We run a young pallet pool, and customers know our wooden pallets by their coloured edges, which are now painted by hand.
We need an automatic line that paints the edges of finished pallets and stacks them, one for each depot that we open.

1. Volume: twelve lines a year. The first must reach its users soon, and we expect to change details after it.
2. Pallets: block pallets 1,200 x 1,000 x 165 mm, up to 30 kg. After resetting by hand, the line must also paint our 1,200 x 800 mm pallets of the same height.
3. All four side faces are painted. The deck stays free of paint.
4. Four pallets a minute, averaged over a shift.
5. Two people lay bare pallets on by hand, at a height of 750 to 950 mm.
6. Painted pallets leave in stacks of nine. Three finished stacks must be able to wait for the fork truck.
7. Everything, with paint containers and controls, fits a bay 20 m long, 5 m wide and 3.2 m high, on a level concrete floor.
8. It arrives in units of at most 1.5 t and 5 m length, which a depot's fork truck can place.
9. Supplies: 400 V three-phase, 12 kW in all, and compressed air at 6 bar.
10. Extraction ducts can come down wherever needed: 475 mm bore, flange 664 mm outside, six M6 screws on a 642 mm circle. Overspray is caught before the duct and leaves as dry waste. Paint that runs off is returned for use.
11. The paint may contain solvent. Electrical equipment that its vapour can reach must suit gas group IIB, temperature class T4.
12. An emergency stop lies within 3 m of any place beside the line. Raised loads stay up if power or air fails.
13. A middle-priced machine. Wearing parts must come from ordinary stockists.

---

**Fifteen seconds for four faces**

Four pallets a minute leave 15 s for each. Fixed guns beside a moving pallet can paint only the two faces that run along its path, so the pallet has to be turned once.

One spray booth, with the pallet turned behind it and sent back, needs the least equipment. With stations 2,750 mm apart and 0.28 m/s, two journeys take 20 s and lifting and turning 3.5 s, so it is too slow. Two booths joined by a right-angle transfer need no turning, but booth, stacker and outfeed would then run some 10 m across a 5 m bay.

I therefore put everything in one row: infeed, booth, turner, booth, stacker, outfeed. Each is a separate frame, which also keeps every unit within the 5 m delivery length. At the turner, travel takes 9.8 s, lifting 1 s, turning 1.5 s and lowering 1 s: 13.3 s. The empty cross can swing back below the chains during the next transfer.

**Chains that leave the edges free**

Rollers across the full width would catch overspray and block the turner and the stacker's lift. Two roller chains carry the pallet 130 mm inside its edges instead: 740 mm apart before the turn, 940 mm after it. They run at 850 mm, a good height for loading.

The outfeed decides the heavy drive. Three stacks weigh 810 kg, or 7.9 kN; allowing 9 kN and a friction of 0.2, the 58 mm sprocket radius asks for 104 N m, or 156 N m with the 0.9 kN of a stack held at the end stop, and the 1.1 kW gear motor gives 250 N m. Stacker and outfeed use this drive with 12B chain. The four single-pallet conveyors use 0.75 kW motors and 10B chain.

The beams are 120 x 50 x 4 mm tube. Half a stack in the middle of a 1,715 mm outfeed span gives about 400 N m and 11 MPa.

The chains slide on polyethylene strips. The longest has eight screws over 3,860 mm, and drilled pitches in strip and beam won't agree that far. Its holes grow from 4.5 mm in the middle to 6 mm at the ends, so all screws start.

**A quarter turn without a servo**

The turner needs only two positions. An air cylinder on a 150 mm crank, working between two adjustable stop collars with shock absorbers, gives both without an encoder. A 30 kg pallet has an inertia of 6.1 kg m²; a quarter turn in 1.5 s needs about 17 N m. The 63 mm cylinder pulls 1.68 kN on a 106 mm lever, or 178 N m.

Four rubber pads at a 300 mm radius carry the pallet, and a floating 9 kg disc and stem press on it. At a friction of 0.6 they hold about 70 N m; stopping from 60° a second within the absorbers' 12 mm takes about 34 N m.

An 80 mm cylinder lifts with 3.0 kN against an estimated 0.85 kN, guided by four 25 mm rods. The 100 mm lift carries the pallet's underside 28 mm over the side guides.

**Stacking from below**

Stacking from above means raising the ninth pallet 1,320 mm. At 0.14 m/s that takes over 9 s each way. From below, the table rises only 280 mm each time. The new pallet lifts the stack off four dogs and is then held by them; the ninth goes down with the whole stack. The next pallet passes 20 mm under the held one.

The price is that the lift carries the whole stack. At the bottom, the scissor table rises 1.6 mm for each millimetre of cylinder stroke, so 300 kg asks for 4.7 kN. A 63 mm hydraulic cylinder at 50 bar gives 15.6 kN, which leaves room for table, arms and friction. Its eyes turn between welded lugs 36 mm apart, with a shim ring on each side, chosen at fitting. Lugs 32 mm apart would leave 0.4 mm of play, and some would need dressing. Eight held pallets put about 590 N on each dog.

**Catching paint in the booths**

Two airless guns on each side stand 300 mm from the pallet. Their slots let them follow an 800 mm pallet 100 mm further in; with 15 mm of travel they would stay 385 mm off. The wall's opening ends 1,055 mm above the floor, because the guns' filters, whose tops are at 1,047 mm, must pass it. The hoses then come in by the grommets above. A water curtain would leave wet sludge, and fixed filter panels mean opening the booth at each change. A polyester fleece 1,000 mm wide instead runs from a new roll, across the booth above the pallet, to a used roll with a handwheel. Stainless masks hang 15 mm above the deck and reach 180 mm in over its edge; with 80 mm they would end 20 mm outside an 800 mm pallet. Of 3 mm sheet they sag about 2 mm, where 2 mm sheet would sag 5 mm.

A fan in each roof collar draws air up through the fleece. It turns at 1,400 rpm, or 23.3 Hz. The 8 mm lid under it should rock at 34 to 38 Hz, an estimate to be tested on the first fan.

Run-off falls into a stainless pan with a gutter. Booth 1 drains into a tank with an immersion pump; an air-driven pump empties booth 2. Both return the paint to the carts.

**Made without tooling**

At twelve lines a year, with changes expected, dies and moulds would not pay. Frames are sawn S235 tube with mostly square ends. Panels, brackets and covers are laser-cut, and bent where needed. Most are welded and painted. Pans are stainless 304 and passivated. The scissor arms are bored in line after welding, because welding moves the holes. Shafts are cut from ground bar.

Chains, sprockets, bearings, cylinders, gear motors, pumps, guns and switchgear are catalogue parts.

**Leads, hoses and stops**

A lidded floor tray along the far side takes the leads to one cabinet. On its straight runs, power leads lie at least 40 mm from signal leads. Each chain motor has its own inverter. Ten stop buttons and a safety relay remove torque and dump the air. A spring-closed rod lock then holds the turner, and a load-holding valve the stacker.

**Putting it together and keeping it running**

Each frame is welded and painted, then gets strips, shafts, chains and motors. In the booths, the pan slides in before the shell is lowered on; lid, fan, guns, rolls and fleece follow. On site the floor tray goes down first, because the turner and the stacker stand over it. Then the stations are set in line, anchored and connected. Hatches give access for threading fleece and scraping masks, and the pump tank slides out for cleaning.

**Check against the brief**

- Twelve a year, first line soon: no piece needs a die or mould; the delivery time is to be tested.
- 1,200 x 1,000 pallets: 10 mm of play at each side guide, 6 mm in the stacker; handling stays open until the dogs (below) are changed. 1,200 x 800: the guides and stops reach. The entry sensors, 490 mm off centre, miss its edges at 400 mm and need adjustable arms. In booth 1 each edge lies (1,000 - 800) / 2 = 100 mm further in; the guns follow it by 100 mm, to the same 300 mm, and the masks still reach 180 - 100 = 80 mm over it. Painting is to be tested on a few narrow pallets.
- Four faces painted, clean deck: to be tested.
- Four a minute: to be tested. The stacker is the slowest station: 9 s to draw a pallet in, 4 s up and down, 1 s for the dogs, plus creeping at pick-up and set-down. A full stack takes a further 15 s to leave, partly shared with the next pallet's way in. Single pallets therefore run in with the inverter at 75 Hz, which cuts the 9 s to 6 s.
- Loading height: met, 850 mm.
- Three stacks waiting: met, 2 x 1,360 + 1,000 = 3,720 mm on a 4,090 mm outfeed. Stacks of nine: open, again for the dogs.
- Bay: met with the cabinet shut, 17.6 x 4.5 x 2.87 m. Its door swings out to 5.05 m over all, 50 mm too far, so the cabinet must stand nearer the line or get a double door.
- Units: length met, 4.27 m at most. Mass to be tested; the stacker is estimated at 1.1 t. Lifting points for the forks must still be worked out.
- Supplies: not yet shown. The motors add up to 8.9 kW of output, about 11.1 kW drawn at an assumed 80% efficiency, and the 24 V supply adds up to 0.3 kW: 11.4 of 12 kW. Rated inputs and inverter losses must be summed before release. Air is used at 6 bar.
- Duct flange: met, 475 mm bore, 664 mm outside, six holes for M6 on 642 mm. Dry capture and paint return: to be tested.
- Solvent vapour: missed where vapour reaches beyond the booths' interior and the tank. Fans, tank pump, float switch and draught switches are rated; the booths' gear motors, photo-eyes, encoders and valve boxes are not. A zone plan must come before any solvent paint. All unrated electrical equipment in its zones, entry sensors too, must be exchanged for IIB, T4 equipment or moved out, and the stop buttons exchanged in place to keep within the 3 m; this will raise the price.
- Stops within 3 m: met in a straight line, about 2.9 m at the widest gap; the way round the cabinet or the rolls is to be checked on site. Loads held: the turner's rod lock takes 3,000 N against about 850 N, and a valve on its cylinder holds the stacker's table; both to be proved on the first line.
- Price: not costed. Wearing parts from stockists: met for chains, bearings and fleece; open for the chain strips, which are made to drawing and need a stock profile.

One more weak spot remains. The dogs reach 35 mm under the deck board, and only 29 mm on one side if the pallet lies against the other side's guide. A split board could then drop the stack, so the dogs must be longer. On their present shafts longer ones would catch the deck board as they swing in, so the shafts must be moved too, and the new dogs tried under eight pallets.

The model that follows doesn't yet show these changes, which must all come before its release.

design.py (build123d, millimetres) builds the pieces and their assembly, and ends with product, the parts list, where each made piece names the folder of its shop programs. Part 1 of 6:

FILE: design.py
"""Automatic pallet edge-painting line: infeed, spray booth, turner, spray booth, stacker, outfeed.

X runs with the flow, the near side is -Y, and the origin lies on the floor under the turner's axis.
"""

from collections import defaultdict, namedtuple
from functools import cache, partial
from itertools import product as grid
from math import asin, atan2, cos, degrees, dist, hypot, pi, radians, sin, sqrt, tan

from build123d import *


# ---------------------------------------------------------------- sizes

PALLET_L, PALLET_W, PALLET_H, BOARD = 1200, 1000, 165, 22
STACK_COUNT, STACK_PITCH, LOOSE_STACK_X, PARKED_X = 9, 1360, -7510, 9110
PASS_LINE = 850  # top of every chain
BOOTH_X, STACKER_X, OUTFEED_X, INFEED_X = 2750, 5690, 9220, -5555

Chain = namedtuple("Chain", "name pitch height width tooth roller groove")  # ISO 606; groove: clears the joining link by 1 on either side
LIGHT, HEAVY = Chain("10B-1", 15.875, 15, 20, 9, 10.16, 30), Chain("12B-1", 19.05, 16, 22, 11, 12.07, 34)
TEETH, TRANSFER_TEETH, HUB_L, SHORT_HUB_L, SET_SCREW_AT = 19, 15, 25, 23, 16
NARROW, WIDE = 370, 470  # half the distance between the chains, before and behind the turner
Conveyor = namedtuple("Conveyor", "name x span gauge chain head side")  # head: +1 at the exit; side: +1 drive on the far side
INFEED = Conveyor("infeed", -5465, 1890, NARROW, LIGHT, 1, 1)
BOOTH_1 = Conveyor("booth 1", -BOOTH_X, 3200, NARROW, LIGHT, -1, -1)
TURNER = Conveyor("turner", 0, 1960, NARROW, LIGHT, 1, 1)
BOOTH_2 = Conveyor("booth 2", BOOTH_X, BOOTH_1.span, WIDE, LIGHT, -1, 1)
STACKER = Conveyor("stacker", 5675, 2310, WIDE, HEAVY, 1, -1)
OUTFEED = Conveyor("outfeed", 9045, 4090, WIDE, HEAVY, -1, 1)
BEAM_W, BEAM_H, BEAM_WALL, BEAM_Z, BEAM_SHORT = 50, 120, 4, 700, 75  # BEAM_Z: underside; it ends BEAM_SHORT from each shaft
BEAM_TOP, TIE = BEAM_Z + BEAM_H, 50
STRIP_HOLE, STRIP_HOLE_STEP, STRIP_SUNK = 4.5, 0.5, 1  # a strip's middle holes (ISO 273 medium), how much wider each next one is, and the heads' depth
SHAFT_D, KEY_W, KEY_H, KEY_L, KEY_DEPTH = 30, 8, 7, 25, 4  # DIN 6885
KEY_TOP = SHAFT_D / 2 - KEY_DEPTH + KEY_H
KEYWAY_TOP = KEY_TOP + 0.3
CHEEK_T, TAKE_UP_OUT, IDLER_PIN_D = 12, 30, 20
Tail = namedtuple("Tail", "t tab flange bolt")  # a tail cheek; tab: from the idler to the take-up bolts' heads
TAIL_FOR = {LIGHT: Tail(5, 58, 46, 80), HEAVY: Tail(8, 68, 54, 90)}
NIP_Z, NIP_T, NIP_TRAY_END, NIP_TRAY_H, NIP_SCREW = PASS_LINE - 9, 3, 55, 31, 46  # the sprockets' covers
BEARING_HOLES, BEARING_FOOT, BEARING_LOCK = 117, 13, 35  # UCFL206
CHEEK_OUT = BEAM_W / 2 + CHEEK_T  # this and the next three: outward from a beam's middle
TRANSFER_OUT, GUARD_IN, GUARD_OUT = 86, 70, 114
TRANSFER_SPAN, TRANSFER_TILT, GUARD_R, GUARD_SCREWS = 19.5 * LIGHT.pitch, 22.5, 49, (90, 190)
GUARD_L, GUARD_FOOT, GUARD_SLOT, TONGUE_T = TRANSFER_SPAN + 55, CHEEK_OUT + 2, 40, 3
BACK_SCREWS, TONGUE_SCREWS = [(74, -24), (74, 24)], [(GUARD_L + 19, -24), (GUARD_L + 19, 24)]
MOTOR_PCD, MOTOR_FLANGE_T, MOTOR_SPACER = 180, 16, 115
Gearbox = namedtuple("Gearbox", "centres reach motor_d motor_l output_d")
SMALL_BOX, LARGE_BOX = Gearbox(63, 72, 160, 230, SHAFT_D), Gearbox(90, 103, 176, 290, 45)
TORQUE_POST, TORQUE_ARM_OUT, TORQUE_ARM_T, TORQUE_BUSH_D, TORQUE_BUSH_L = (200, -40), 146, 10, 30, 20
EYE_Z, EYE_TAB_T, EARTH_AT = 770, 5, (15, 24)

GUIDE_Z, GUIDE_H, GUIDE_FLANGE, GUIDE_T, GUIDE_PLAY = 847, 70, 50, 4, 10
GUN_GAP = 250  # half the gap in a booth guide
WIDTH_TRAVEL = 100  # each guide and side frame, either way from the middle
ROD_D, ROD_Z, SLIDER_L, SLIDER_W, SLIDER_IN = 20, 780, 50, 40, 15
ROD_L, BEAM_SLEEVE_D = 2 * WIDTH_TRAVEL + SLIDER_W, 22

FOOT_Z, FOOT_T, FOOT_OUT = 105, 10, 75  # foot plate: underside, thickness, and the screw's offset from the leg
LEG_Z = FOOT_Z + FOOT_T

INFEED_LEG, INFEED_LEG_X, INFEED_LEG_Y, INFEED_LOW_Z = 80, 715, 765, 255
INFEED_GUIDE_X, INFEED_RODS, INFEED_PALLET_X = 210, (-400, 740), 55  # from the frame's middle
BUTTON_Z, BUTTON_HOLES, BUTTON_PAD_T = 1050, 84, 5

BOOTH_END, BOOTH_SIDE, SHEET = 890, 420, 2  # half the shell's length; its side walls lie BOOTH_SIDE outside the chains
STAND_X, STAND_OUT, STAND_L, STAND_W, STAND_LOW_Z = 780, 70, 100, 80, 210
STAND_TOP, SILL_TOP, STAND_HOLES = BEAM_Z - STAND_W, BEAM_Z + 60, range(430, 561, 65)
POST_X, POST_OUT, ARM_TOP, ARM_OUT = 875, 60, 1680, 535  # "out" sizes run from the side wall
ROLL_OUT, ROLL_L, CLEAN_ROLL_D, SPENT_ROLL_D, ROLL_CORE, ROLL_SHAFT_D = 460, 1000, 290, 490, 76.2, 25  # a 3 inch core
SADDLE_H, SADDLE_T, SADDLE_HOLES, SADDLE_FOOT = 36, 20, 116, 15
SHOE_H, BRAKE_AT, BRAKE_SCREW_L = 16, 30, 100  # the rolls' brake
Spring = namedtuple("Spring", "wire outer coils free fitted")
BRAKE_SPRING = Spring(2, 14, 5, 26, 21)  # 16 N/mm, 80 N as fitted
ROLL_Z, ROLLER_D, ROLLER_Z, WEB_T = ARM_TOP + SADDLE_H, 50, 1345, 2
WEB_Z = ROLLER_Z - ROLLER_D / 2
RUNNER_X, RUNNER_W, RUNNER_H = (-480, 0, 480), 8, 30  # under the web
RUNNER_Z = WEB_Z - WEB_T - RUNNER_H  # their underside, and the top of the wall rails
HATCH_X, HATCH_W, HATCH_Z, HATCH_H, HATCH_LAP = 515, 520, 1015, 380, 30  # the openings' middles and sizes
KNEE = 70  # in the corners of the roll arms and the portal
EAVES_Z, RIDGE_Z, PLENUM_TOP, PLENUM_X, PLENUM_OUT, PLENUM_LIP = 1380, 1520, 1896, 420, 30, 38
LID_T, LID_SCREWS = 8, 300
COLLAR_D, COLLAR_T, COLLAR_H, COLLAR_FLANGE, COLLAR_FLANGE_T, COLLAR_BORE, COLLAR_PCD = 612, 3, 450, 664, 6, 475, 642
HOOD_X, HOOD_SIDE_X, HOOD_OUT, HOOD_TOP, HOOD_LIP, HOOD_FOOT = 1270, 1130, 300, 1175, 100, 770
COWL_X, COWL_Y, COWL_Z, COWL_FOOT_X = 1050, 320, 1600, 760
PAN_X, PAN_Z, PAN_TOP, DRAIN_X, DRAIN_IN, DRAIN_VALVE_L = 725, 440, 695, 620, 110, 62
GUTTER, PAN_FALL, PAN_BANK, PAN_LAP = 76, 4, 15, 30  # the floor's two slopes in degrees; how far lips and aprons reach over the pan
DRAIN_PUMP_X, DRAIN_PUMP_Z = -250, 305  # booth 2
DRIP_X0, DRIP_X1, DRIP_TIES = 700, 1330, (STAND_X + 120, 1290)
GUN_Z, GUN_X, GUN_BAR_D, GUN_BAR_OUT, GUN_BRACKET_X, GUN_REACH, SHELF_Z = 935, 60, 16, 110, 175, 265, 865
TRAY_X, TRAY_PROFILE, TRAY_BOLT_Z = 889, [(100, 1190), (470, 1265), (710, 1385)], (1220, 1260)
HOSE_Z, FAN_LEAD_X, DRAUGHT_X = 1165, 370, 290
BOOTH_RODS, BOOTH_EYE_X, PUMP_X, PUMP_HOLES = (-1200, 1200), -1430, 450, 100
MAST_X, MAST_Y, MAST_TOP, MAST_EYE_Y, MAST_ARM_T = -1335, 690, 1190, 490, 8

Base = namedtuple("Base", "x length width z0 z1 t")
TURNER_BASE, PANEL_FLANGE, END_PANEL_T, BEARER = Base(-95, 1520, 2620, 110, 600, 3), 60, 4, 80
TURNER_FOOT_X, TURNER_POSTS, TURNER_RODS, TURNER_EYE_X = 680, (-700, 510), (-400, 400), 420
DECK_Z, DECK_T, DECK_X = 480, 10, 230  # the lift's fixed plate
TURNER_LIFT, CARRIAGE_Z, CARRIAGE_T, LIFT_ROD, LIFT_ROD_D, LIFT_ROD_L = 100, 640, 15, 180, 25, 360
CARRIAGE_TOP = CARRIAGE_Z + CARRIAGE_T
RING_H, RING_OUTER_PCD, RING_INNER_PCD = 42, 180, 124
CRANK_R, CRANK_T, CRANK_ANGLE, CRANK_HALF, BUFFER_R = 150, 12, 225, 22, 122
CRANK_Z = CARRIAGE_TOP + RING_H
CRANK_TOP = CRANK_Z + CRANK_T
CROSS_R, CROSS_BAR, CROSS_TOP, GRIP_PAD_L, GRIP_PAD_T = 330, 50, PASS_LINE - 10, 60, 5
PORTAL_Y, PORTAL_FOOT, PORTAL_TOP, DISC_D, DISC_T, DISC_GAP = 1100, 380, 1290, 400, 8, 10
DISC_Z = PASS_LINE + PALLET_H + DISC_GAP
PORTAL_PAD_T, PORTAL_FOOT_T, PORTAL_BOLT_X = 12, 10, 78
OUTRIGGER_Y, SEAT_T, SKIRT_X, SKIRT_Z = 980, 20, (-770, 400), 250
STOP_Y, STOP_STROKE, STOP_TOP, STOP_TIE, STOP_T, STOP_SETTINGS = 190, 50, 834, 170, 5, range(-100, 101, 50)
Eye = namedtuple("Eye", "d width back thread")  # a swivel eye, ISO 15552 and ISO 8139, and the thread of its ISO 7379 shoulder screw
LARGE_EYE, SMALL_EYE = Eye(16, 20, 32, 12), Eye(12, 16, 25, 10)
Ram = namedtuple("Ram", "bore stroke body length rod out eye spare", defaults=(None, 0))  # ISO 15552; out: from the front face to the rod's eye or shoulder; spare: stroke left behind the piston
LIFT_RAM, STOP_RAM = Ram(80, TURNER_LIFT, 95, 128, 25, CARRIAGE_Z - DECK_Z), Ram(50, STOP_STROKE, 64, 60, 25, 14)
TURN_RAM, DOG_RAM = Ram(63, 220, 75, 121, 20, 104, LARGE_EYE, 4), Ram(40, 105, 54, 105, 16, 80, SMALL_EYE)
ROD_LOCK_L, BUFFER_STROKE = 105, 12

STACKER_BASE, STACKER_FOOT_X, STACKER_CONSOLE_Z, STACKER_EYE_X = Base(0, 1950, 2200, 145, 690, 6), 850, 1440, 200
STACKER_STOP_Y = 345
RAIL_X, RAIL_TOP, SHOE_T = (-850, 780), 670, 6  # the cross rails on which the side frames slide
FRAME_Y, FRAME_OUTER_Y, FRAME_TUBE, FRAME_TOP, FRAME_CAP = 640, 790, 60, 1370, 40
FRAME_Z = RAIL_TOP + SHOE_T
CROSS_SHAFT_X, LEAD_SCREW_Z, GUIDE_BAR_Z, LEAD, HANGER_T = 85.5 * LIGHT.pitch / 2, 570, 280, 6, 12
DOG_X, DOG_Y, DOG_Z, DOG_REACH, DOG_HALF, DOG_T, DOG_OPEN = 265, 715, 1150, 150, 28, 20, 60
HOUSING, HOUSING_WALL, HOUSING_L, HOUSING_BORE = 100, 12, 360, 40
HOUSING_Z = DOG_Z - DOG_HALF - HOUSING_WALL
LEVER_X, LEVER_R, LEVER_BORE = 470, 100, 30.04
FENCE_X, FENCE_TUBE, FENCE_TOP, FENCE_PANEL_Z, FENCE_RUNG_Z, FENCE_WING_Y = (-860, -250, 165, 560), 40, 2865, 1790, 2330, 310
SCISSOR_L, SCISSOR_ANGLE, SCISSOR_T, INNER_ARM_Y, OUTER_ARM_Y = 800, 30, 20, 200, 224
STACKER_LIFT, TABLE_TOP, TABLE_T, TABLE_X, TABLE_Y, FOLLOWER_D = 280, PASS_LINE - 5, 6, 420, 275, 52
TABLE_RAIL_Z = TABLE_TOP - TABLE_T - 40
SCISSOR_X, SCISSOR_RISE = polar(SCISSOR_L / 2, SCISSOR_ANGLE)
SCISSOR_Z = TABLE_RAIL_Z - FOLLOWER_D / 2 - SCISSOR_RISE  # the centre pivot
TRACK_TOP = SCISSOR_Z - SCISSOR_RISE - FOLLOWER_D / 2
SLEEPER_X, SLEEPER_TOP, RAM_ON_ARM = (-380, 520), TRACK_TOP - 80, 80

OUTFEED_BAY, OUTFEED_Y, OUTFEED_LEG, OUTFEED_TOP, OUTFEED_LOW_Z, SOLE_T = 1715, 800, 100, 590, 170, 10
END_TIE_X = 1560  # carries the end stop
CARTS = [(2195, -1755, 0), (3400, -1755, 0), (-3356, 1610, 180)]  # x, y, turn; a cart's handle is toward its -Y
CART_L, CART_W, CART_DECK_Z, CART_TOP, CASTOR_X, CASTOR_Y, CASTOR_D = 790, 470, 205, 690, 185, 320, 150
PUSH_D, PUSH_R, PUSH_KNEE_Z, PUSH_TOP, PUSH_REACH = 25, 50, 730, 900, 170
SUMP_X, SUMP_Y, SUMP_W, SUMP_L, SUMP_H, SUMP_FLOOR_L, SUMP_SHALLOW = -1920, -1260, 670, 700, 370, 440, 110  # SUMP_Y: its near wall
POWER_X, POWER_Y, POWER_L, POWER_W, POWER_H = 5440, -1540, 610, 460, 540
CABINET_X, CABINET_Y, CABINET_W, CABINET_D, CABINET_H, PLINTH_H = 965, 1515, 800, 420, 1900, 100  # CABINET_Y: its back; the door faces +Y
DUCT_Y, DUCT_W, DUCT_H, DUCT_L, DUCT_COUNT, DUCT_START = 1025, 250, 75, 1765, 7, -4920  # the lidded floor tray, which begins beyond the far loader's place

UP, DOWN, EXIT, ENTRY, FAR, NEAR = (0, 0, 1), (0, 0, -1), (1, 0, 0), (-1, 0, 0), (0, 1, 0), (0, -1, 0)
FLAT, SIDE, END = Plane.XY, Plane.XZ, Plane.YZ
BOTH = (-1, 1)
CUT = Mode.SUBTRACT

STEEL, STAINLESS, C45, SHAFTING = "mild steel S235", "stainless steel 304", "steel C45", "hardened shaft steel"
DARK, PALE, ORANGE, BLUE, GREY = "#505254 paint", "#cfcfcf paint", "#ee6a17 paint", "#44618f paint", "#8f9093 paint"
BLACK, ZINC, BRIGHT = "black plastic", "zinc steel", "steel"

# ---------------------------------------------------------------- features

pieces = {}


def listed(entry, name=None):
    """Enters a piece in the parts list, under the name of its function."""

    def enter(make):
        title = name or make.__name__.removeprefix("make_").replace("_", " ").capitalize()
        pieces[title] = entry if "bought" in entry else {"folder": make.__name__.removeprefix("make_"), **entry}
        make = cache(make)
        make.title = title
        return make

    return enter


def made(material, finish, **more):
    return listed({"material": material, "finish": finish, **more})


def bought(sold_as, finish, grams, material="steel", **more):
    return listed({"bought": sold_as, "finish": finish, "grams": grams, "material": material, **more})


def thread(d, pitch, start, way, length, male=False):
    return {"male": male, "d": d, "pitch": pitch, "from": list(start), "to": list(Vector(start) + Vector(way) * length)}


def at(x=0, y=0, z=0, rx=0, ry=0, rz=0):
    return Pos(x, y, z) * Rot(Z=rz) * Rot(Y=ry) * Rot(X=rx)


def aim(point, way, across=None):
    """A place whose Z points along way."""
    return Plane(point, x_dir=across, z_dir=way).location


def facing(side):
    """The turn about Z for a piece drawn toward + that stands on that side."""
    return 0 if side > 0 else 180


def polar(radius, angle):
    return radius * cos(radians(angle)), radius * sin(radians(angle))


def ring(diameter, count, first=0):
    return [polar(diameter / 2, first + 360 * k / count) for k in range(count)]


def corners(u, v):
    return list(grid((-u, u), (-v, v)))


def rect(u0, u1, v0, v1, radius=0):
    return [(u0, v0, radius), (u1, v0, radius), (u1, v1, radius), (u0, v1, radius)]


def block(x0, x1, y0, y1, z0, z1, mode=Mode.ADD):
    with Locations(((x0 + x1) / 2, (y0 + y1) / 2, (z0 + z1) / 2)):
        Box(abs(x1 - x0), abs(y1 - y0), abs(z1 - z0), mode=mode)


def boss(d, start, way, length, mode=Mode.ADD):
    with Locations(aim(start, way)):
        Cylinder(d / 2, length, align=(Align.CENTER, Align.CENTER, Align.MIN), mode=mode)


def drill(d, start, way, depth=None):
    """A hole from start, or right through the piece."""
    if depth is None:
        start, depth = Vector(start) - Vector(way) * 500, 1000
    boss(d, start, way, depth, CUT)


def one_wall(d, access, centre, way):
    """The two holes for a screw that grips only the wall of a tube that lies toward way; its head or nut passes the other."""
    return [(d, centre, way, 100), (access, centre, -Vector(way), 100)]


def hexagon(flats, z, height):
    with BuildSketch(FLAT.offset(z)) as sketch:
        RegularPolygon(flats / 2, 6, major_radius=False)
    extrude(sketch.sketch, height)


def contour(points):
    """The face within (u, v) or (u, v, corner radius) points; a number gives a disc of that diameter."""
    with BuildSketch() as sketch:
        if isinstance(points, (int, float)):
            Circle(points / 2)
        else:
            plain = [tuple(p[:2]) for p in points]
            area = sum(a[0] * b[1] - a[1] * b[0] for a, b in zip(plain, plain[1:] + plain[:1]))
            Polygon(*(plain if area > 0 else plain[::-1]), align=None)
            for p in points:
                if len(p) > 2 and p[2]:
                    fillet(sketch.vertices().sort_by_distance((p[0], p[1], 0))[0], p[2])
    return sketch.sketch


def profile(plane, outline, holes=(), slots=(), windows=()):
    """A sketch with holes (d, u, v), slots along u (width, u0, u1, v) and windows."""
    with BuildSketch(plane) as sketch:
        add(contour(outline))
        for d, u, v in holes:
            with Locations((u, v)):
                Circle(d / 2, mode=CUT)
        for width, u0, u1, v in slots:
            with Locations(((u0 + u1) / 2, v)):
                SlotCenterToCenter(u1 - u0, width, mode=CUT)
        for window in windows:
            add(contour(window), mode=CUT)
    return sketch.sketch


def plate(plane, t, outline, holes=(), slots=(), windows=(), drilled=()):
    """A flat piece, half its thickness to each side of the plane."""
    with BuildPart() as part:
        extrude(profile(plane, outline, holes, slots, windows), t / 2, both=True)
        for hole in drilled:
            drill(*hole)
    return part.part


def tube(dx, dy, dz, wall, axis=None, drilled=(), mitres=()):
    """Rectangular tube about its middle, along its longest size or the axis given (0, 1, 2). A mitre is (point, way to the offcut)."""
    size = (dx, dy, dz)
    k = size.index(max(size)) if axis is None else axis
    w, h = size[(k + 1) % 3], size[(k + 2) % 3]
    with BuildPart() as part:
        with BuildSketch((Plane.YZ, Plane.ZX, Plane.XY)[k]):
            RectangleRounded(w, h, 2 * wall)
            RectangleRounded(w - 2 * wall, h - 2 * wall, wall, mode=CUT)
        extrude(amount=size[k] / 2, both=True)
        for point, way in mitres:
            split(bisect_by=Plane(point, z_dir=way), keep=Keep.BOTTOM)
        for hole in drilled:
            drill(*hole)
    return part.part


def bar(dx, dy, dz, drilled=()):
    with BuildPart() as part:
        Box(dx, dy, dz)
        for hole in drilled:
            drill(*hole)
    return part.part


def turned(points, drilled=()):
    """A piece revolved about Z from (radius, z) points."""
    with BuildPart() as part:
        revolve(profile(SIDE, points), Axis.Z)
        for hole in drilled:
            drill(*hole)
    return part.part


def sleeve(outside, bore, z0, z1, drilled=()):
    return turned(rect(bore / 2, outside / 2, z0, z1), drilled)


def bend_radius(t):
    return t if t < 6 else 1.5 * t


def setback(angle, t):
    return (bend_radius(t) + (t if angle > 0 else 0)) * tan(radians(abs(angle)) / 2)


def flange_section(plane, t, legs):
    """The section of a row of (angle, length) legs, from the first bend's tangent line on."""
    point, way, r = Vector(-setback(legs[0][0], t), 0), Vector(1, 0), bend_radius(t)
    with BuildSketch(plane) as sketch:
        with BuildLine():
            Line(point, point + Vector(0, t))
            for (angle, length), (following, _) in zip(legs, [*legs[1:], (0, 0)]):
                left = way.rotate(Axis.Z, 90)
                centre = point + left * (r + t if angle > 0 else -r)
                way = way.rotate(Axis.Z, angle)
                straight = way * (length - setback(angle, t) - setback(following, t))
                for start in (point + left * t, point):
                    middle, end = (centre + (start - centre).rotate(Axis.Z, a) for a in (angle / 2, angle))
                    ThreePointArc(start, middle, end)
                    Line(end, end + straight)
                point = end + straight
            Line(point, point + way.rotate(Axis.Z, 90) * t)
        make_face()
    return sketch.sketch


def folded(plane, t, outline, flanges, holes=(), slots=(), windows=(), drilled=(), notches=()):
    """Bent sheet that lies on the plane. A flange (p, q, legs) stands on the outline from p to q, anticlockwise;
    a positive angle folds toward the plane's normal; sizes run to the sharp corners. A notch is (plane, outline), cut right through."""
    with BuildPart() as part:
        extrude(profile(plane, outline, holes, slots, windows), t, dir=plane.z_dir)
        edges = []
        for p, q, legs in flanges:
            p, q = plane.from_local_coords((*p, 0)), plane.from_local_coords((*q, 0))
            along = (q - p).normalized()
            outward = along.cross(plane.z_dir)
            split(bisect_by=Plane(p - outward * setback(legs[0][0], t), z_dir=outward), keep=Keep.BOTTOM)
            edges.append((Plane(p, x_dir=outward, z_dir=-along), legs, q - p))
        for across, legs, run in edges:
            extrude(flange_section(across, t, legs), run.length, dir=run.normalized())
        for hole in drilled:
            drill(*hole)
        for across, shape in notches:
            extrude(profile(across, shape), 2000, both=True, mode=CUT)
    return part.part


def tray(plane, t, length, width, legs, sides="SENW", **features):
    """A rectangle about the plane's origin, with the same flange on the sides named (S is -v, E is +u)."""
    u, v, relief = length / 2, width / 2, bend_radius(t) + t + 1
    u0, u1, v0, v1 = -u + relief * ("W" in sides), u - relief * ("E" in sides), -v + relief * ("S" in sides), v - relief * ("N" in sides)
    edges = {"S": ((u0, -v), (u1, -v)), "E": ((u, v0), (u, v1)), "N": ((u1, v), (u0, v)), "W": ((-u, v1), (-u, v0))}
    return folded(plane, t, rect(-u, u, -v, v), [(*edges[side], legs) for side in sides], **features)


def wire_mesh(plane, width, height, pitch, wire):
    """Welded mesh about its middle; its wires are drawn square and in one plane"""
    across, up = round((width - wire) / pitch), round((height - wire) / pitch)
    du, dv = (width - wire) / across, (height - wire) / up
    opening = Wire.make_rect(du - wire, dv - wire)
    sheet = plane * Face(Wire.make_rect(width, height), [place * opening for place in GridLocations(du, dv, across, up)])
    with BuildPart() as part:
        extrude(Pos(plane.z_dir * -wire / 2) * sheet, wire, dir=plane.z_dir, clean=False)
    return part.part


# ---------------------------------------------------------------- standard fasteners
# Screws without a lock nut or a serrated flange are set with medium-strength threadlocker.

HEX_HEADS = {6: (10, 4), 8: (13, 5.3), 10: (16, 6.4), 12: (18, 7.5), 14: (21, 8.8), 20: (30, 12.5)}  # across flats, height
CAP_HEADS = {4: 7, 5: 8.5, 6: 10, 8: 13, 10: 16, 12: 18}
NUT_HEIGHTS = {6: 5.2, 8: 6.8, 10: 8.4, 12: 10.8, 20: 18}
NUT_STANDARDS = {"Nut": "ISO4032 M{}", "Lock nut": "ISO7040 M{}", "Thin nut": "ISO4035 M{}x1.5"}
SCREW_STANDARDS = {"Bolt": "ISO4017", "Cap screw": "ISO4762", "Countersunk screw": "ISO10642", "Set screw": "ISO4026"}


@cache
def screw(kind, d, length):
    @listed({"bought": f"{SCREW_STANDARDS[kind]} M{d}x{length}"}, f"{kind} M{d}x{length}")
    def make_screw():
        with BuildPart() as part:
            boss(d, (0, 0, 0), DOWN, length)
            if kind == "Bolt":
                hexagon(HEX_HEADS[d][0], 0, HEX_HEADS[d][1])
            elif kind == "Cap screw":
                boss(CAP_HEADS[d], (0, 0, 0), UP, d)
            elif kind == "Countersunk screw":
                Cone(d / 2, 1.12 * d, 0.62 * d, align=(Align.CENTER, Align.CENTER, Align.MAX))
        return part.part

    return make_screw


@cache
def flange_bolt(length):
    """Covers a bearing housing's wide hole."""
    entry = {"bought": f"serrated flange bolt DIN 6921 M12 x {length}", "finish": ZINC, "material": "steel", "threads": [thread(12, 1.75, (0, 0, 0), DOWN, length, True)]}

    @listed(entry, f"Flange bolt M12x{length}")
    def make_flange_bolt():
        with BuildPart() as part:
            boss(12, (0, 0, 0), DOWN, length)
            boss(26, (0, 0, 0), UP, 2)
            hexagon(16, 0, 11.5)
        return part.part

    return make_flange_bolt


@cache
def nut(d, kind="Nut"):
    @listed({"bought": NUT_STANDARDS[kind].format(d)}, f"{kind} M{d}")
    def make_nut():
        with BuildPart() as part:
            hexagon(HEX_HEADS[d][0], 0, d / 2 if kind == "Thin nut" else NUT_HEIGHTS[d])
            if kind == "Lock nut":
                with Locations((0, 0, NUT_HEIGHTS[d])):
                    Cone(0.705 * d, 0.6 * d, 0.3 * d, align=(Align.CENTER, Align.CENTER, Align.MIN))
            drill(d, (0, 0, 0), UP)
        return part.part

    return make_nut


RIVET_NUT_D = 11


@bought("knurled blind rivet nut M8 with flush head", ZINC, 6, threads=[thread(8, 1.25, (0, 0, -6), DOWN, 10)])
def make_rivet_nut():
    """Gives a tube's wall a full thread. Its bulge behind the wall is left out"""
    return sleeve(RIVET_NUT_D, 8, -16, 0)


GROMMET_D = 32


@bought("open grommet 24 x 32 for 2 mm sheet", "black rubber", 4, "rubber")
def make_grommet():
    r = GROMMET_D / 2
    return turned([(12, -4), (r, -4), (r + 1.5, -1), (r, -1), (r, 1), (r + 3, 1), (r + 3, 4), (12, 4)])


def gland(d, cable, length=8):
    with BuildPart() as part:
        boss(d, (0, 0, 0), DOWN, length)
        hexagon(d + 5, 0, 5)
        boss(d + 3, (0, 0, 0), UP, 22)
        drill(cable, (0, 0, 0), UP)
    return part.part


@bought("cable gland M16 x 1.5, Ex e", "nickel", 25, "brass", threads=[thread(16, 1.5, (0, 0, 0), DOWN, 8, True)])
def make_fan_gland():
    return gland(16, 8)


@bought("cable gland M25 x 1.5", "nickel", 55, "brass", threads=[thread(25, 1.5, (0, 0, 0), DOWN, 8, True)])
def make_mains_gland():
    return gland(25, 18)


def countersink(d, point, way, sunk=0, hole=None):
    """The seat of an ISO 10642 screw of size d whose head looks along way, and lies so far under the face."""
    with Locations(aim(point, way)):
        CounterSinkHole(hole / 2 if hole else 0.55 * d, 1.12 * d + sunk, counter_sink_angle=90)


# ---------------------------------------------------------------- pallets and feet


def pallet_frame():
    """Bottom boards, nine blocks and three stringers."""
    x, y, board_w, corner_l = PALLET_L / 2, PALLET_W / 2, 95, 160
    openings = [rect(a * board_w / 2, a * (x - board_w), b * board_w / 2, b * (y - board_w)) for a, b in corners(1, 1)]
    with BuildPart() as part:
        extrude(profile(FLAT, rect(-x, x, -y, y), windows=openings), BOARD)
        for y0 in (-y, -board_w / 2, y - board_w):
            for x0, x1 in ((-x, corner_l - x), (-board_w / 2, board_w / 2), (x - corner_l, x)):
                block(x0, x1, y0, y0 + board_w, BOARD, PALLET_H - 2 * BOARD)
            block(-x, x, y0, y0 + board_w, PALLET_H - 2 * BOARD, PALLET_H - BOARD)
    return part.part


PALLET = "block pallet 1200 x 1000"


@bought(PALLET, "#c9a67f paint", 13000, "pine", prop=True)
def make_bare_pallet():
    return pallet_frame()


@bought(PALLET, "#4b8a48 paint", 13000, "pine", prop=True, inside="#c9a67f paint")
def make_sprayed_pallet():
    return pallet_frame()


@bought(PALLET, "#d6ab86 paint", 11000, "pine", prop=True)
def make_pallet_deck():
    """The seven deck boards, nailed on the stringers."""
    lead, inner, pitch = 240, 120, 140
    with BuildPart() as part:
        with BuildSketch(FLAT.offset(PALLET_H - BOARD)):
            with GridLocations(PALLET_L - lead, 0, 2, 1):
                Rectangle(lead, PALLET_W)
            with GridLocations(pitch, 0, 5, 1):
                Rectangle(inner, PALLET_W)
        extrude(amount=BOARD)
    return part.part


@bought("levelling foot M20 x 140 with anchor lug", DARK, 1500, threads=[thread(20, 2.5, (0, 0, 165), DOWN, 130, True)])
def make_levelling_foot():
    with BuildPart() as part:
        extrude(profile(FLAT, [(-48, -52, 40), (135, -25, 20), (135, 25, 20), (-48, 52, 40)], [(18, 105, 0)]), 12)
        revolve(profile(SIDE, [(0, 12), (40, 12), (16, 32), (10, 32), (10, 165), (0, 165)]), Axis.Z)
    return part.part


@made(STEEL, DARK)
def make_foot_plate():
    return plate(FLAT, FOOT_T, [(-60, -50, 5), (60, -50, 5), (60, 60, 5), (25, FOOT_OUT + 30, 10), (-25, FOOT_OUT + 30, 10), (-60, 60, 5)], [(21, 0, FOOT_OUT), (15, 0, 0)])


# ---------------------------------------------------------------- chain conveyors


def pitch_radius(chain, teeth=TEETH):
    return chain.pitch / (2 * sin(pi / teeth))


def shaft_height(conveyor):
    return PASS_LINE - conveyor.chain.height / 2 - pitch_radius(conveyor.chain)


def hub_radius(chain, teeth=TEETH):
    return pitch_radius(chain, teeth) - chain.height / 2


def nip_reach(chain):
    """From a sprocket's axis to its cover's end, and to the strip."""
    return TAIL_FOR[chain].tab + 2


def nip_floor(chain):
    """The underside of the tray below a sprocket."""
    return round(PASS_LINE - 2 * pitch_radius(chain) - NIP_TRAY_H - 3)


def down_the_transfer(distance, aside=0):
    """(u, z) of a point on the line from the head shaft to the gear motor, or beside it."""
    return tuple(Vector(distance, aside).rotate(Axis.Z, TRANSFER_TILT - 90))[:2]


def motor_bolts():
    u, z = down_the_transfer(TRANSFER_SPAN)
    return [(u + a, z + b) for a, b in ring(MOTOR_PCD, 4, TRANSFER_TILT + 45)]


def strip_screws(conveyor):
    """Close enough that the strip doesn't buckle when it warms."""
    reach, gaps = conveyor.span / 2 - BEAM_SHORT - 40, round(conveyor.span / 600)
    return [reach * (2 * k / gaps - 1) for k in range(gaps + 1)]


def beam(conveyor, rods=()):
    """The chain's return run lies inside, under the sleeves for the guide rods' bolts."""
    taps = [(4, (x, 0, BEAM_H / 2), DOWN, 10) for x in strip_screws(conveyor)]
    seats = [(BEAM_SLEEVE_D, (x, 0, ROD_Z - BEAM_Z - BEAM_H / 2), FAR) for x in rods]
    return tube(conveyor.span - 2 * BEAM_SHORT, BEAM_W, BEAM_H, BEAM_WALL, drilled=taps + seats)


@made(STEEL, DARK)
def make_beam_sleeve():
    return sleeve(BEAM_SLEEVE_D, 13, -BEAM_W / 2, BEAM_W / 2)


def strip(conveyor):
    """A polyethylene chain guide profile with a lip on each side. Its ends overhang the beam, and carry the tips of the nip covers.
    The middle screws locate it and go in first. The holes widen toward the ends, and a head that sits off centre still lies under the chain's track."""
    floor, lip, inside, outside = PASS_LINE - conveyor.chain.height - BEAM_TOP, NIP_Z - BEAM_TOP, conveyor.chain.groove / 2, BEAM_W / 2 - 1
    half, screws = [(outside, 0), (outside, lip), (inside, lip), (inside, floor)], strip_screws(conveyor)
    with BuildPart() as part:
        extrude(profile(END, half + [(-u, v) for u, v in half[::-1]]), conveyor.span / 2 - nip_reach(conveyor.chain), both=True)
        for k, x in enumerate(screws):
            from_middle = int(abs(k - (len(screws) - 1) / 2))
            countersink(4, (x, 0, floor), UP, STRIP_SUNK, STRIP_HOLE + from_middle * STRIP_HOLE_STEP)
    return part.part


def chain_loop(chain, span, teeth=TEETH):
    """A roller chain, drawn as a band with a groove for the teeth"""
    r = pitch_radius(chain, teeth)
    with BuildPart() as part:
        for radius, width, mode in ((r + chain.height / 2, chain.width, Mode.ADD), (r - chain.height / 2, chain.width, CUT), (r + 5, chain.tooth + 0.6, CUT)):
            with BuildSketch(SIDE):
                SlotCenterToCenter(span, 2 * radius)
            extrude(amount=width / 2, both=True, mode=mode)
    return part.part


@made(STEEL, DARK)
def make_infeed_beam():
    return beam(INFEED, [INFEED_X - INFEED.x + x for x in INFEED_RODS])


@made("HDPE", "#3f9b58 plastic")
def make_infeed_strip():
    return strip(INFEED)


@bought("straight-plate roller chain 10B-1 for the infeed, with joining link", "blackened steel", 3800)
def make_infeed_chain():
    return chain_loop(INFEED.chain, INFEED.span)


@made(STEEL, DARK)
def make_booth_beam():
    return beam(BOOTH_1, BOOTH_RODS)


@made("HDPE", "#3f9b58 plastic")
def make_booth_strip():
    return strip(BOOTH_1)


@bought("straight-plate roller chain 10B-1 for the booth, with joining link", "blackened steel", 6200)
def make_booth_chain():
    return chain_loop(BOOTH_1.chain, BOOTH_1.span)


@made(STEEL, DARK)
def make_turner_beam():
    return beam(TURNER)


@made("HDPE", "#3f9b58 plastic")
def make_turner_strip():
    return strip(TURNER)


@bought("straight-plate roller chain 10B-1 for the turner, with joining link", "blackened steel", 3900)
def make_turner_chain():
    return chain_loop(TURNER.chain, TURNER.span)


@made(STEEL, DARK)
def make_stacker_beam():
    return beam(STACKER)


@made("HDPE", "#3f9b58 plastic")
def make_stacker_strip():
    return strip(STACKER)


@bought("straight-plate roller chain 12B-1 for the stacker, with joining link", "blackened steel", 6100)
def make_stacker_chain():
    return chain_loop(STACKER.chain, STACKER.span)


@made(STEEL, DARK)
def make_outfeed_beam():
    return beam(OUTFEED)


@made("HDPE", "#3f9b58 plastic")
def make_outfeed_strip():
    return strip(OUTFEED)


@bought("straight-plate roller chain 12B-1 for the outfeed, with joining link", "blackened steel", 9400)
def make_outfeed_chain():
    return chain_loop(OUTFEED.chain, OUTFEED.span)


TRACK = {  # beam, strip and chain, by the conveyor's span
    INFEED.span: (make_infeed_beam, make_infeed_strip, make_infeed_chain),
    BOOTH_1.span: (make_booth_beam, make_booth_strip, make_booth_chain),
    TURNER.span: (make_turner_beam, make_turner_strip, make_turner_chain),
    STACKER.span: (make_stacker_beam, make_stacker_strip, make_stacker_chain),
    OUTFEED.span: (make_outfeed_beam, make_outfeed_strip, make_outfeed_chain),
}


@bought("roller chain 10B-1, 54 links with joining link", "blackened steel", 800)
def make_transfer_chain():
    return chain_loop(LIGHT, TRANSFER_SPAN, TRANSFER_TEETH)


def toothed_wheel(chain, teeth):
    r = pitch_radius(chain, teeth)
    with BuildSketch() as sketch:
        Circle(r + 3)
        with PolarLocations(r + chain.roller / 2, teeth):
            SlotCenterToCenter(chain.roller, chain.roller, mode=CUT)
    extrude(sketch.sketch, chain.tooth / 2, both=True)


def sprocket(chain, teeth, hub=SHORT_HUB_L):
    """Finished bore, keyway toward +X, set screw toward +Y."""
    with BuildPart() as part:
        toothed_wheel(chain, teeth)
        boss(2 * hub_radius(chain, teeth), (0, 0, 0), UP, hub)
        drill(SHAFT_D, (0, 0, 0), UP)
        block(0, KEYWAY_TOP, -KEY_W / 2, KEY_W / 2, -HUB_L, HUB_L, CUT)
        drill(8, (0, 0, SET_SCREW_AT), FAR, 60)
    return part.part


SPROCKET_TAP = [thread(8, 1.25, (0, SHAFT_D / 2, SET_SCREW_AT), FAR, 15)]


@bought("sprocket 10B-1, 19 hardened teeth, bore 30 H7 with keyway", BRIGHT, 1100, threads=SPROCKET_TAP)
def make_light_sprocket():
    return sprocket(LIGHT, TEETH)


@bought("sprocket 12B-1, 19 hardened teeth, bore 30 H7 with keyway", BRIGHT, 1800, threads=SPROCKET_TAP)
def make_heavy_sprocket():
    return sprocket(HEAVY, TEETH)


@bought("sprocket 10B-1, 15 hardened teeth, bore 30 H7 with keyway", BRIGHT, 600, threads=SPROCKET_TAP)
def make_transfer_sprocket():
    return sprocket(LIGHT, TRANSFER_TEETH, HUB_L)


def idler(chain):
    with BuildPart() as part:
        toothed_wheel(chain, TEETH)
        Cylinder(hub_radius(chain), 22)
        drill(28.06, (0, 0, 0), UP)
    return part.part


def idler_ring():
    """The wide inner ring of the idler's ball bearing."""
    z, bore = BEAM_W / 2 - 0.2, IDLER_PIN_D / 2 + 0.02
    return turned([(bore, -z), (17, -z), (17, -11.05), (14, -11.05), (14, 11.05), (17, 11.05), (17, z), (bore, z)])


LIGHT_IDLER, HEAVY_IDLER = (f"idler sprocket {chain.name}, 19 teeth, on a sealed ball bearing, bore 20" for chain in (LIGHT, HEAVY))


@bought(LIGHT_IDLER, BRIGHT, 850)
def make_light_idler():
    return idler(LIGHT)


@bought(LIGHT_IDLER, BRIGHT, 180)
def make_light_idler_ring():
    return idler_ring()


@bought(HEAVY_IDLER, BRIGHT, 1400)
def make_heavy_idler():
    return idler(HEAVY)


@bought(HEAVY_IDLER, BRIGHT, 180)
def make_heavy_idler_ring():
    return idler_ring()


@made(C45, ZINC)
def make_idler_pin():
    """The take-up screws pull on its two cross holes"""
    r, hole = IDLER_PIN_D / 2, BEAM_W / 2 + TAKE_UP_OUT
    z = hole + 12
    return turned([(0, -z), (r - 1, -z), (r, 1 - z), (r, z - 1), (r - 1, z), (0, z)], [(8, (0, 0, s * hole), EXIT) for s in BOTH])


def tail_cheek(chain):
    """It covers the idler's side out to the chain."""
    tail, h = TAIL_FOR[chain], round(pitch_radius(chain)) - 2
    return folded(FLAT, tail.t, [(-170, -25, 5), (-90, -h, 20), (tail.tab, -h), (tail.tab, h), (-90, h, 20), (-170, 25, 5)], [((tail.tab, -h), (tail.tab, h), [(90, tail.flange)])],
                  slots=[(IDLER_PIN_D + 0.3, -6, 15, 0)], drilled=[(9, (0, 0, TAKE_UP_OUT), EXIT)])


@made(STEEL, DARK)
def make_tail_cheek():
    return tail_cheek(LIGHT)

@made(STEEL, DARK)
def make_heavy_tail_cheek():
    """At the drive's peak of 400 N m it takes 3.5 kN, and 92 MPa at its slot."""
    return tail_cheek(HEAVY)


TAIL_CHEEK_FOR = {LIGHT: make_tail_cheek, HEAVY: make_heavy_tail_cheek}


@made(STEEL, DARK)
def make_nip_tray():
    """Shuts a sprocket in from below; dirt leaves by its slot"""
    mid = (NIP_TRAY_END - BEAM_SHORT) / 2
    return tray(Plane((mid, 0, 0)), NIP_T, NIP_TRAY_END + BEAM_SHORT, BEAM_W, [(90, NIP_TRAY_H)], "SN", holes=[(5, NIP_SCREW - mid, 0)], slots=[(4.5, -45, 25, 0)])


@made(STEEL, DARK)
def make_nip_plate():
    """Shuts a head sprocket in on its inner side; the shaft drops into the notch"""
    u, low, seat = SHAFT_D / 2 + 3, BEAM_Z + 22, shaft_height(OUTFEED) - SHAFT_D / 2 - 3
    return plate(SIDE, NIP_T, [(-64, low, 5), (110, low, 5), (110, BEAM_TOP - 12, 5), (80, NIP_Z, 5), (u, NIP_Z, 2), (u, seat, u - 1), (-u, seat, u - 1), (-u, NIP_Z, 2), (-64, NIP_Z, 5)])


def nip_cover(chain):
    """Fills in round the chain to 5, from the strip over the sprocket's end. Its slotted foot follows the take-up"""
    reach, floor, y, way = nip_reach(chain), nip_floor(chain), BEAM_W / 2 - 0.5, chain.groove / 2
    tip, dive = -reach - 14, 37
    outline = [(tip, -y, 2), (reach, -y), (reach, y), (tip, y, 2), (tip, way, 2), (dive, way, 3), (dive, -way, 3), (tip, -way, 2)]
    with BuildPart() as part:
        add(folded(FLAT.offset(NIP_Z), NIP_T, outline, [((reach, -y), (reach, y), [(-90, NIP_Z - floor), (-90, reach - NIP_SCREW + 15)])]))
        extrude(profile(FLAT.offset(floor), rect(NIP_SCREW - 11, NIP_SCREW + 3, -2.75, 2.75, 2.5)), NIP_T, dir=DOWN, mode=CUT)
    return part.part


@made(STEEL, DARK)
def make_light_nip_cover():
    return nip_cover(LIGHT)


@made(STEEL, DARK)
def make_heavy_nip_cover():
    return nip_cover(HEAVY)


NIP_COVER_FOR = {LIGHT: make_light_nip_cover, HEAVY: make_heavy_nip_cover}


CHEEK_TOP = [(235, 18), (110, 18), (85, 46), (18, 46), (18, -18, 17), (-18, -18, 17), (-18, 46), (-80, 46, 10)]  # the head shaft drops into the notch
CHEEK_TAPS = [(12, s * BEARING_HOLES / 2, 0) for s in BOTH]
ENCODER_ARM = 58


@made(STEEL, DARK)
def make_head_cheek():
    return plate(SIDE, CHEEK_T, [*CHEEK_TOP, (-80, -76, 10), (235, -76)], [*CHEEK_TAPS, (8, 0, -ENCODER_ARM)])


@made(STEEL, DARK)
def make_drive_plate():
    """The gear motor slides 4 either way in its slots, to tension the transfer chain."""
    holes = [*CHEEK_TAPS, (46, *down_the_transfer(TRANSFER_SPAN)), *[(8, *down_the_transfer(d)) for d in GUARD_SCREWS]]
    holes += [(d, *down_the_transfer(*p)) for d, spots in ((5, BACK_SCREWS), (5.5, TONGUE_SCREWS)) for p in spots]
    slot = [Vector(u, v).rotate(Axis.Z, TRANSFER_TILT) for u, v, _ in rect(-5.5, 5.5, -9.5, 9.5)]
    slots = [[(u + p.X, z + p.Y, 5) for p in slot] for u, z in motor_bolts()]
    return plate(SIDE, CHEEK_T, [*CHEEK_TOP, (-80, -76, 10), (15, -400, 30), (235, -400, 30)], holes, windows=slots)


TORQUE_BOLTS = corners(*polar(MOTOR_PCD / 2, 22.5))


@made(STEEL, DARK)
def make_torque_arm():
    """Keeps a shaft-mounted gear motor from turning: 1.2 kN at the post for 250 N m"""
    u, v = TORQUE_POST
    outline = [(-102, -52, 15), (100, -52), (u + 30, v - 34, 20), (u + 30, v + 28, 20), (100, 52, 15), (-102, 52, 15)]
    return plate(SIDE, TORQUE_ARM_T, outline, [(48, 0, 0), (TORQUE_BUSH_D, u, v), *[(11, *p) for p in TORQUE_BOLTS]])


TORQUE_POST_L = TORQUE_ARM_OUT + (TORQUE_ARM_T - TORQUE_BUSH_L) / 2 - CHEEK_OUT
HOLLOW_IN, HOLLOW_OUT = -TORQUE_ARM_T - 2, 2 * LARGE_BOX.reach + 3  # the hollow shaft's ends, from the gear motor's flange


@made(STEEL, DARK)
def make_torque_post():
    """Welded all round to the head cheek: 36 MPa at the drive's peak"""
    return turned(rect(0, 20, 0, TORQUE_POST_L), [(12, (0, 0, TORQUE_POST_L), DOWN, 26)])


@bought("rubber-metal bush 12 x 30 x 20", "black rubber", 45)
def make_torque_bush():
    """Takes up the shaft's run-out. Its sleeves and rubber are drawn as one piece"""
    return bearing_insert(12.2, 18, TORQUE_BUSH_D, -TORQUE_BUSH_L / 2, -8, 8, TORQUE_BUSH_L / 2)


CLAMP_COLLAR_L, SHAFT_CAP_T = 15, 5


def clamp_collar(bore, outside):
    """Its clamp screw is left out"""
    with BuildPart() as part:
        add(sleeve(outside, bore, 0, CLAMP_COLLAR_L))
        block(-outside, 0, -0.8, 0.8, 0, CLAMP_COLLAR_L, CUT)
    return part.part


@bought("slit clamp collar 30 x 54 x 15 with screw", "blackened steel", 170)
def make_drive_collar():
    return clamp_collar(SHAFT_D, 54)


@made(STEEL, ZINC)
def make_shaft_cap():
    """Draws the gear motor's hollow shaft against the drive collar."""
    return plate(FLAT, SHAFT_CAP_T, 44, [(11, 0, 0)])


def keyed_shaft(z0, z1, keys):
    """Ground shafting along Z with DIN 6885 keyways toward +X."""
    with BuildPart() as part:
        boss(SHAFT_D, (0, 0, z0), UP, z1 - z0)
        chamfer(part.edges().filter_by(GeomType.CIRCLE), 1)
        with BuildSketch(END.offset(SHAFT_D / 2)):
            with Locations(*[(0, z) for z in keys]):
                SlotOverall(KEY_L, KEY_W, rotation=90)
        extrude(amount=-KEY_DEPTH, mode=CUT)
    return part.part


KEY_IN_HUB = 10  # from a sprocket's teeth to the middle of its key


def head_keys(gauge, direct=False):
    """Under both chain sprockets, then under the transfer sprocket or in the gear motor's hollow shaft."""
    outer = [TORQUE_ARM_OUT + TORQUE_ARM_T + depth for depth in (30, 65, 100)] if direct else [TRANSFER_OUT + KEY_IN_HUB]
    return [KEY_IN_HUB - gauge, gauge - KEY_IN_HUB, *(gauge + out for out in outer)]


def head_shaft(gauge):
    return keyed_shaft(-gauge - TRANSFER_OUT - HUB_L, gauge + TRANSFER_OUT + HUB_L, head_keys(gauge))


@made(C45, BRIGHT)
def make_narrow_head_shaft():
    return head_shaft(NARROW)


@made(C45, BRIGHT)
def make_wide_head_shaft():
    return head_shaft(WIDE)


HEAD_SHAFT_FOR = {NARROW: make_narrow_head_shaft, WIDE: make_wide_head_shaft}


@made(C45, BRIGHT)
def make_long_head_shaft():
    end = WIDE + TORQUE_ARM_OUT + TORQUE_ARM_T + HOLLOW_OUT - 2
    with BuildPart() as part:
        add(keyed_shaft(-WIDE - TRANSFER_OUT, end, head_keys(WIDE, direct=True)))
        drill(10, (0, 0, end), DOWN, 25)
    return part.part


@bought("parallel key DIN 6885 A 8 x 7 x 25", BRIGHT, 10)
def make_key():
    with BuildPart() as part:
        with BuildSketch(END.offset(KEY_TOP)):
            SlotOverall(KEY_L, KEY_W, rotation=90)
        extrude(amount=-KEY_H)
    return part.part


FLANGE_BEARING = "flange ball bearing unit UCFL206, sealed"


@bought(FLANGE_BEARING, "#4f7a68 paint", 620, "cast iron")
def make_flange_bearing():
    with BuildPart() as part:
        extrude(profile(FLAT, [(-74, -14, 12), (0, -44, 38), (74, -14, 12), (74, 14, 12), (0, 44, 38), (-74, 14, 12)], [(16, s * BEARING_HOLES / 2, 0) for s in BOTH]), BEARING_FOOT)
        boss(76, (0, 0, 0), UP, 31)
        drill(46, (0, 0, 0), UP)
        drill(62.06, (0, 0, 8.95), UP, 18.1)
    return part.part


def bearing_insert(bore, collar, race, z0, z1, z2, z3, set_screw=None):
    outline = [(bore / 2, z0), (collar / 2, z0), (collar / 2, z1), (race / 2, z1), (race / 2, z2), (collar / 2, z2), (collar / 2, z3), (bore / 2, z3)]
    return turned(outline, [(6, (0, 0, set_screw), FAR, collar)] if set_screw else [])


@bought(FLANGE_BEARING, BRIGHT, 310, threads=[thread(6, 1, (0, SHAFT_D / 2, BEARING_LOCK), FAR, 6)])
def make_flange_bearing_insert():
    return bearing_insert(SHAFT_D, 42, 62, 2, 9, 27, 40, BEARING_LOCK)


def electric_motor(d, start, way, length):
    """A finned motor with its end shield and fan cowl."""
    plane = Plane(start, z_dir=way)
    with BuildSketch(plane.offset(15)) as fins:
        Circle(d / 2 - 10)
        with PolarLocations(d / 2 - 9, 16):
            Rectangle(14, 6)
    extrude(fins.sketch, length - 90)
    boss(d - 4, start, way, 15)
    with Locations(plane.location):
        add(turned([(0, length - 75), (d / 2, length - 75), (d / 2, length, 14), (0, length)]))


def gear_motor(box, hand, hollow=False):
    """A worm gear motor: its flange on y = 0, the box behind it, the motor hanging on the side given."""
    y, worm, neck = box.reach + 18, hand * box.centres, box.reach + 24
    with BuildPart() as part:
        extrude(profile(SIDE.offset(-y), rect(-hand * box.reach, worm + hand * 40, -box.reach, box.reach, 18)), box.reach - 20, both=True)
        boss(MOTOR_PCD + 24, (0, 0, 0), FAR, MOTOR_FLANGE_T)
        boss(100, (0, 0, 0), FAR, 2 * box.reach + 2)
        boss(90, (worm, y, 0), DOWN, neck)
        electric_motor(box.motor_d, (worm, y, -neck), DOWN, box.motor_l)
        block(worm - 45, worm + 45, y + 55, y + box.motor_d / 2 + 40, -neck - 115, -neck - 25)
        drill(box.output_d + 0.06, (0, 0, 0), FAR, None if hollow else y + 40)
        drill(100, (0, y - 15.05, 0), FAR, 30.1)
        for u, v in ring(MOTOR_PCD, 8, 22.5):
            drill(10, (u, 0, v), FAR, MOTOR_FLANGE_T)
    return part.part


def worm_wheel():
    """The gear motor's output shaft with its key and worm wheel."""
    y, out = SMALL_BOX.reach + 18, TRANSFER_OUT + HUB_L - BEAM_W / 2
    with BuildPart() as part:
        boss(SHAFT_D, (0, -out, 0), FAR, out + y + 38)
        boss(96, (0, y - 15, 0), FAR, 30)
        block(-KEY_W / 2, KEY_W / 2, -out, -6, 0, KEY_TOP)
    return part.part


MOTOR_TAPS = [thread(10, 1.5, (u, 0, v), FAR, MOTOR_FLANGE_T) for u, v in ring(MOTOR_PCD, 8, 22.5)]
HANGING_MOTOR = "flanged worm gear motor, 63 centres, 1:25, 400 V 750 W, right hand"
UPRIGHT_MOTOR = "flanged worm gear motor, 63 centres, 1:25, 400 V 750 W, left hand"
BRAKE_MOTOR = "flanged worm gear motor, 90 centres, 1:60 with brake and hollow shaft 30, 400 V 1100 W"


@bought(HANGING_MOTOR, BLUE, 15000, threads=MOTOR_TAPS)
def make_gear_motor():
    return gear_motor(SMALL_BOX, 1)


@bought(HANGING_MOTOR, BRIGHT, 2500)
def make_gear_motor_output():
    return worm_wheel()


@bought(UPRIGHT_MOTOR, BLUE, 15000, threads=MOTOR_TAPS)
def make_upright_motor():
    return gear_motor(SMALL_BOX, -1)


@bought(UPRIGHT_MOTOR, BRIGHT, 2500)
def make_upright_motor_output():
    return worm_wheel()


@bought(BRAKE_MOTOR, BLUE, 27000, threads=MOTOR_TAPS)
def make_brake_motor():
    return gear_motor(LARGE_BOX, 1, hollow=True)


@bought(BRAKE_MOTOR, BRIGHT, 2800)
def make_brake_motor_output():
    """The hollow shaft with its worm wheel."""
    y = LARGE_BOX.reach + 18
    with BuildPart() as part:
        boss(LARGE_BOX.output_d, (0, HOLLOW_IN, 0), FAR, HOLLOW_OUT - HOLLOW_IN)
        boss(96, (0, y - 15, 0), FAR, 30)
        drill(SHAFT_D, (0, 0, 0), FAR)
        block(-KEY_W / 2, KEY_W / 2, HOLLOW_IN, HOLLOW_OUT, 0, KEYWAY_TOP, CUT)
    return part.part


@made(STEEL, ZINC)
def make_motor_spacer():
    """A hexagon pillar, screwed onto a stud in the gear motor's flange."""
    with BuildPart() as part:
        hexagon(20, 0, MOTOR_SPACER)
        drill(10, (0, 0, 0), UP, 22)
        drill(10, (0, 0, MOTOR_SPACER), DOWN, 22)
    return part.part


@made(STEEL, ZINC)
def make_guard_spacer():
    return sleeve(16, 9, 0, GUARD_OUT - CHEEK_OUT)


def guard_face(notch=()):
    r = GUARD_R + 2
    return plate(SIDE, 2, [(-r, -r, r - 0.5), (GUARD_L, -r), *notch, (GUARD_L, r), (-r, r, r - 0.5)], [(9, d, 0) for d in GUARD_SCREWS])


@made(STEEL, ORANGE)
def make_guard_face():
    return guard_face()


@made(STEEL, ORANGE)
def make_pierced_guard_face():
    """Its slot is open, so that the guard slides off upward and leaves the gear motor in place."""
    v, u = GUARD_SLOT / 2, TRANSFER_SPAN - GUARD_SLOT / 2 - 4
    return guard_face([(GUARD_L, -v), (u, -v, v - 1), (u, v, v - 1), (GUARD_L, v)])


@made(STEEL, ORANGE)
def make_guard_tongue():
    """Closes the end and the slot of the guard that slides off"""
    r, v, out = GUARD_R + 2, GUARD_SLOT / 2 - 1, GUARD_OUT + 2
    flanges = [((CHEEK_OUT, r), (CHEEK_OUT, -r), [(90, 28)]), ((out - TONGUE_T, -v), (out - TONGUE_T, v), [(-90, GUARD_L - TRANSFER_SPAN - v - 5)])]
    return folded(END.offset(GUARD_L), TONGUE_T, rect(CHEEK_OUT, out, -r, r), flanges, drilled=[(5, (u, 0, w), FAR, GUARD_IN) for u, w in TONGUE_SCREWS])


@made(STEEL, ORANGE)
def make_guard_back():
    """Steps up over the bearing, and closes the guard behind the upper sprocket"""
    r, step = GUARD_R - 0.5, 55
    return folded(SIDE.offset(-GUARD_IN - 1), SHEET, [(-r, -r, r - 0.5), (step, -r), (step, r), (-r, r, r - 0.5)], [((step, -r), (step, r), [(90, GUARD_IN + 1 - GUARD_FOOT), (-90, 26)])],
                  [(46, 0, 0)], drilled=[(5.5, (u, 0, w), FAR, GUARD_IN) for u, w in BACK_SCREWS])


@made(STEEL, ORANGE)
def make_guard_band():
    """Y runs outward from the beam. Its legs reach down to the drive plate; its bow clears the bearing."""
    with BuildPart() as part:
        with BuildSketch(SIDE.offset(-GUARD_OUT)):
            with Locations((GUARD_L, 0)):
                SlotCenterToCenter(2 * GUARD_L, 2 * GUARD_R + 4)
                SlotCenterToCenter(2 * GUARD_L, 2 * GUARD_R, mode=CUT)
        extrude(amount=GUARD_OUT - GUARD_FOOT)
        split(bisect_by=END.offset(GUARD_L), keep=Keep.BOTTOM)
        block(-60, 55, 0, GUARD_IN, -60, 60, CUT)
    return part.part


@made(STEEL, ORANGE)
def make_guard_end():
    return plate(END, 2, rect(GUARD_FOOT, GUARD_OUT + 2, -GUARD_R - 2, GUARD_R + 2))


ENCODER = "hollow-shaft encoder, 1024 pulses, 24 V, bore 30 with clamp ring"


@bought(ENCODER, BLACK, 350, "aluminium")
def make_encoder():
    with BuildPart() as part:
        boss(80, (0, 0, 0), DOWN, 28)
        extrude(profile(FLAT, rect(-20, ENCODER_ARM + 12, -14, 14, 5), [(9, ENCODER_ARM, 0)]), 2)
        drill(40.06, (0, 0, -2), DOWN, 30)
        drill(60, (0, 0, -11.95), DOWN, 4.1)
    return part.part


@bought(ENCODER, BRIGHT, 120)
def make_encoder_hub():
    return bearing_insert(SHAFT_D, 40, 58, -36, -16, -12, -3)


@made(STEEL, DARK)
def make_eye_tab():
    """Carries the photo-eye and the frame's earth screw."""
    return plate(FLAT, EYE_TAB_T, [(-25, 0), (25, 0), (25, 70, 8), (-25, 70, 8)], [(18, 0, 45), (5, *EARTH_AT)])


@bought("diffuse photo-eye M18 x 1, 24 V, with lock nut and M12 plug", "nickel", 60, "brass", threads=[thread(18, 1, (0, 0, 30), DOWN, 55, True)])
def make_photo_eye():
    return turned([(0, -40), (6, -40), (6, -25), (9, -25), (9, EYE_TAB_T / 2), (12, EYE_TAB_T / 2), (12, 7), (9, 7), (9, 30), (0, 30)])


def tie(gauge):
    return tube(TIE, 2 * gauge - BEAM_W, TIE, 3)


@made(STEEL, DARK)
def make_narrow_tie():
    return tie(NARROW)


@made(STEEL, DARK)
def make_wide_tie():
    return tie(WIDE)


TIE_FOR = {NARROW: make_narrow_tie, WIDE: make_wide_tie}


# ---------------------------------------------------------------- side guides


def guide(length, notches=()):
    """An angle whose upright is flared at both ends, so that it serves either side."""
    x, flare = length / 2, [(-15, 90)]
    plane = Plane((0, GUIDE_T, 0), x_dir=EXIT, z_dir=NEAR)
    flanges = [((6 - x, GUIDE_T), (x - 6, GUIDE_T), [(-90, GUIDE_FLANGE - GUIDE_T)]), ((x, 12), (x, GUIDE_H), flare), ((-x, GUIDE_H), (-x, 12), flare)]
    return folded(plane, GUIDE_T, rect(-x, x, GUIDE_T, GUIDE_H), flanges, notches=notches)


@made(STEEL, ORANGE)
def make_infeed_guide():
    return guide(1400)


@made(STEEL, ORANGE)
def make_turner_guide():
    return guide(1780)


@made(STEEL, ORANGE)
def make_booth_guide():
    """The upright is cut away in front of the guns; the flange runs on and shields the chain"""
    return guide(3080, [(FLAT, rect(-GUN_GAP, GUN_GAP, -5, 2 * GUIDE_T + 4))])


@made(STEEL, ORANGE)
def make_guide_lead_in():
    """Leads the pallet's corner back onto the upright behind the guns"""
    return plate(SIDE, GUIDE_T, [(-110, GUIDE_T), (-30, GUIDE_T), (-30, 10), (0, 10), (0, GUIDE_H), (-110, GUIDE_H, 8)])


SPLINT = 40


@made(STEEL, ORANGE)
def make_guide_splint():
    """Welded under a booth guide's flange, across the guns' gap: the guide sags under 1 at 8 MPa"""
    return tube(2 * GUN_GAP + 300, SPLINT, SPLINT, 2)


SLIDER_DROP = 25  # below the rod


@made(STEEL, ORANGE)
def make_guide_slider():
    h = GUIDE_Z - ROD_Z + SLIDER_DROP
    return bar(SLIDER_L, SLIDER_W, h, [(ROD_D + 0.5, (0, 0, SLIDER_DROP - h / 2), FAR), (10, (0, 0, SLIDER_DROP - h / 2), EXIT, SLIDER_L)])


STOP_PIN_D, STOP_PIN_L = 4, 30
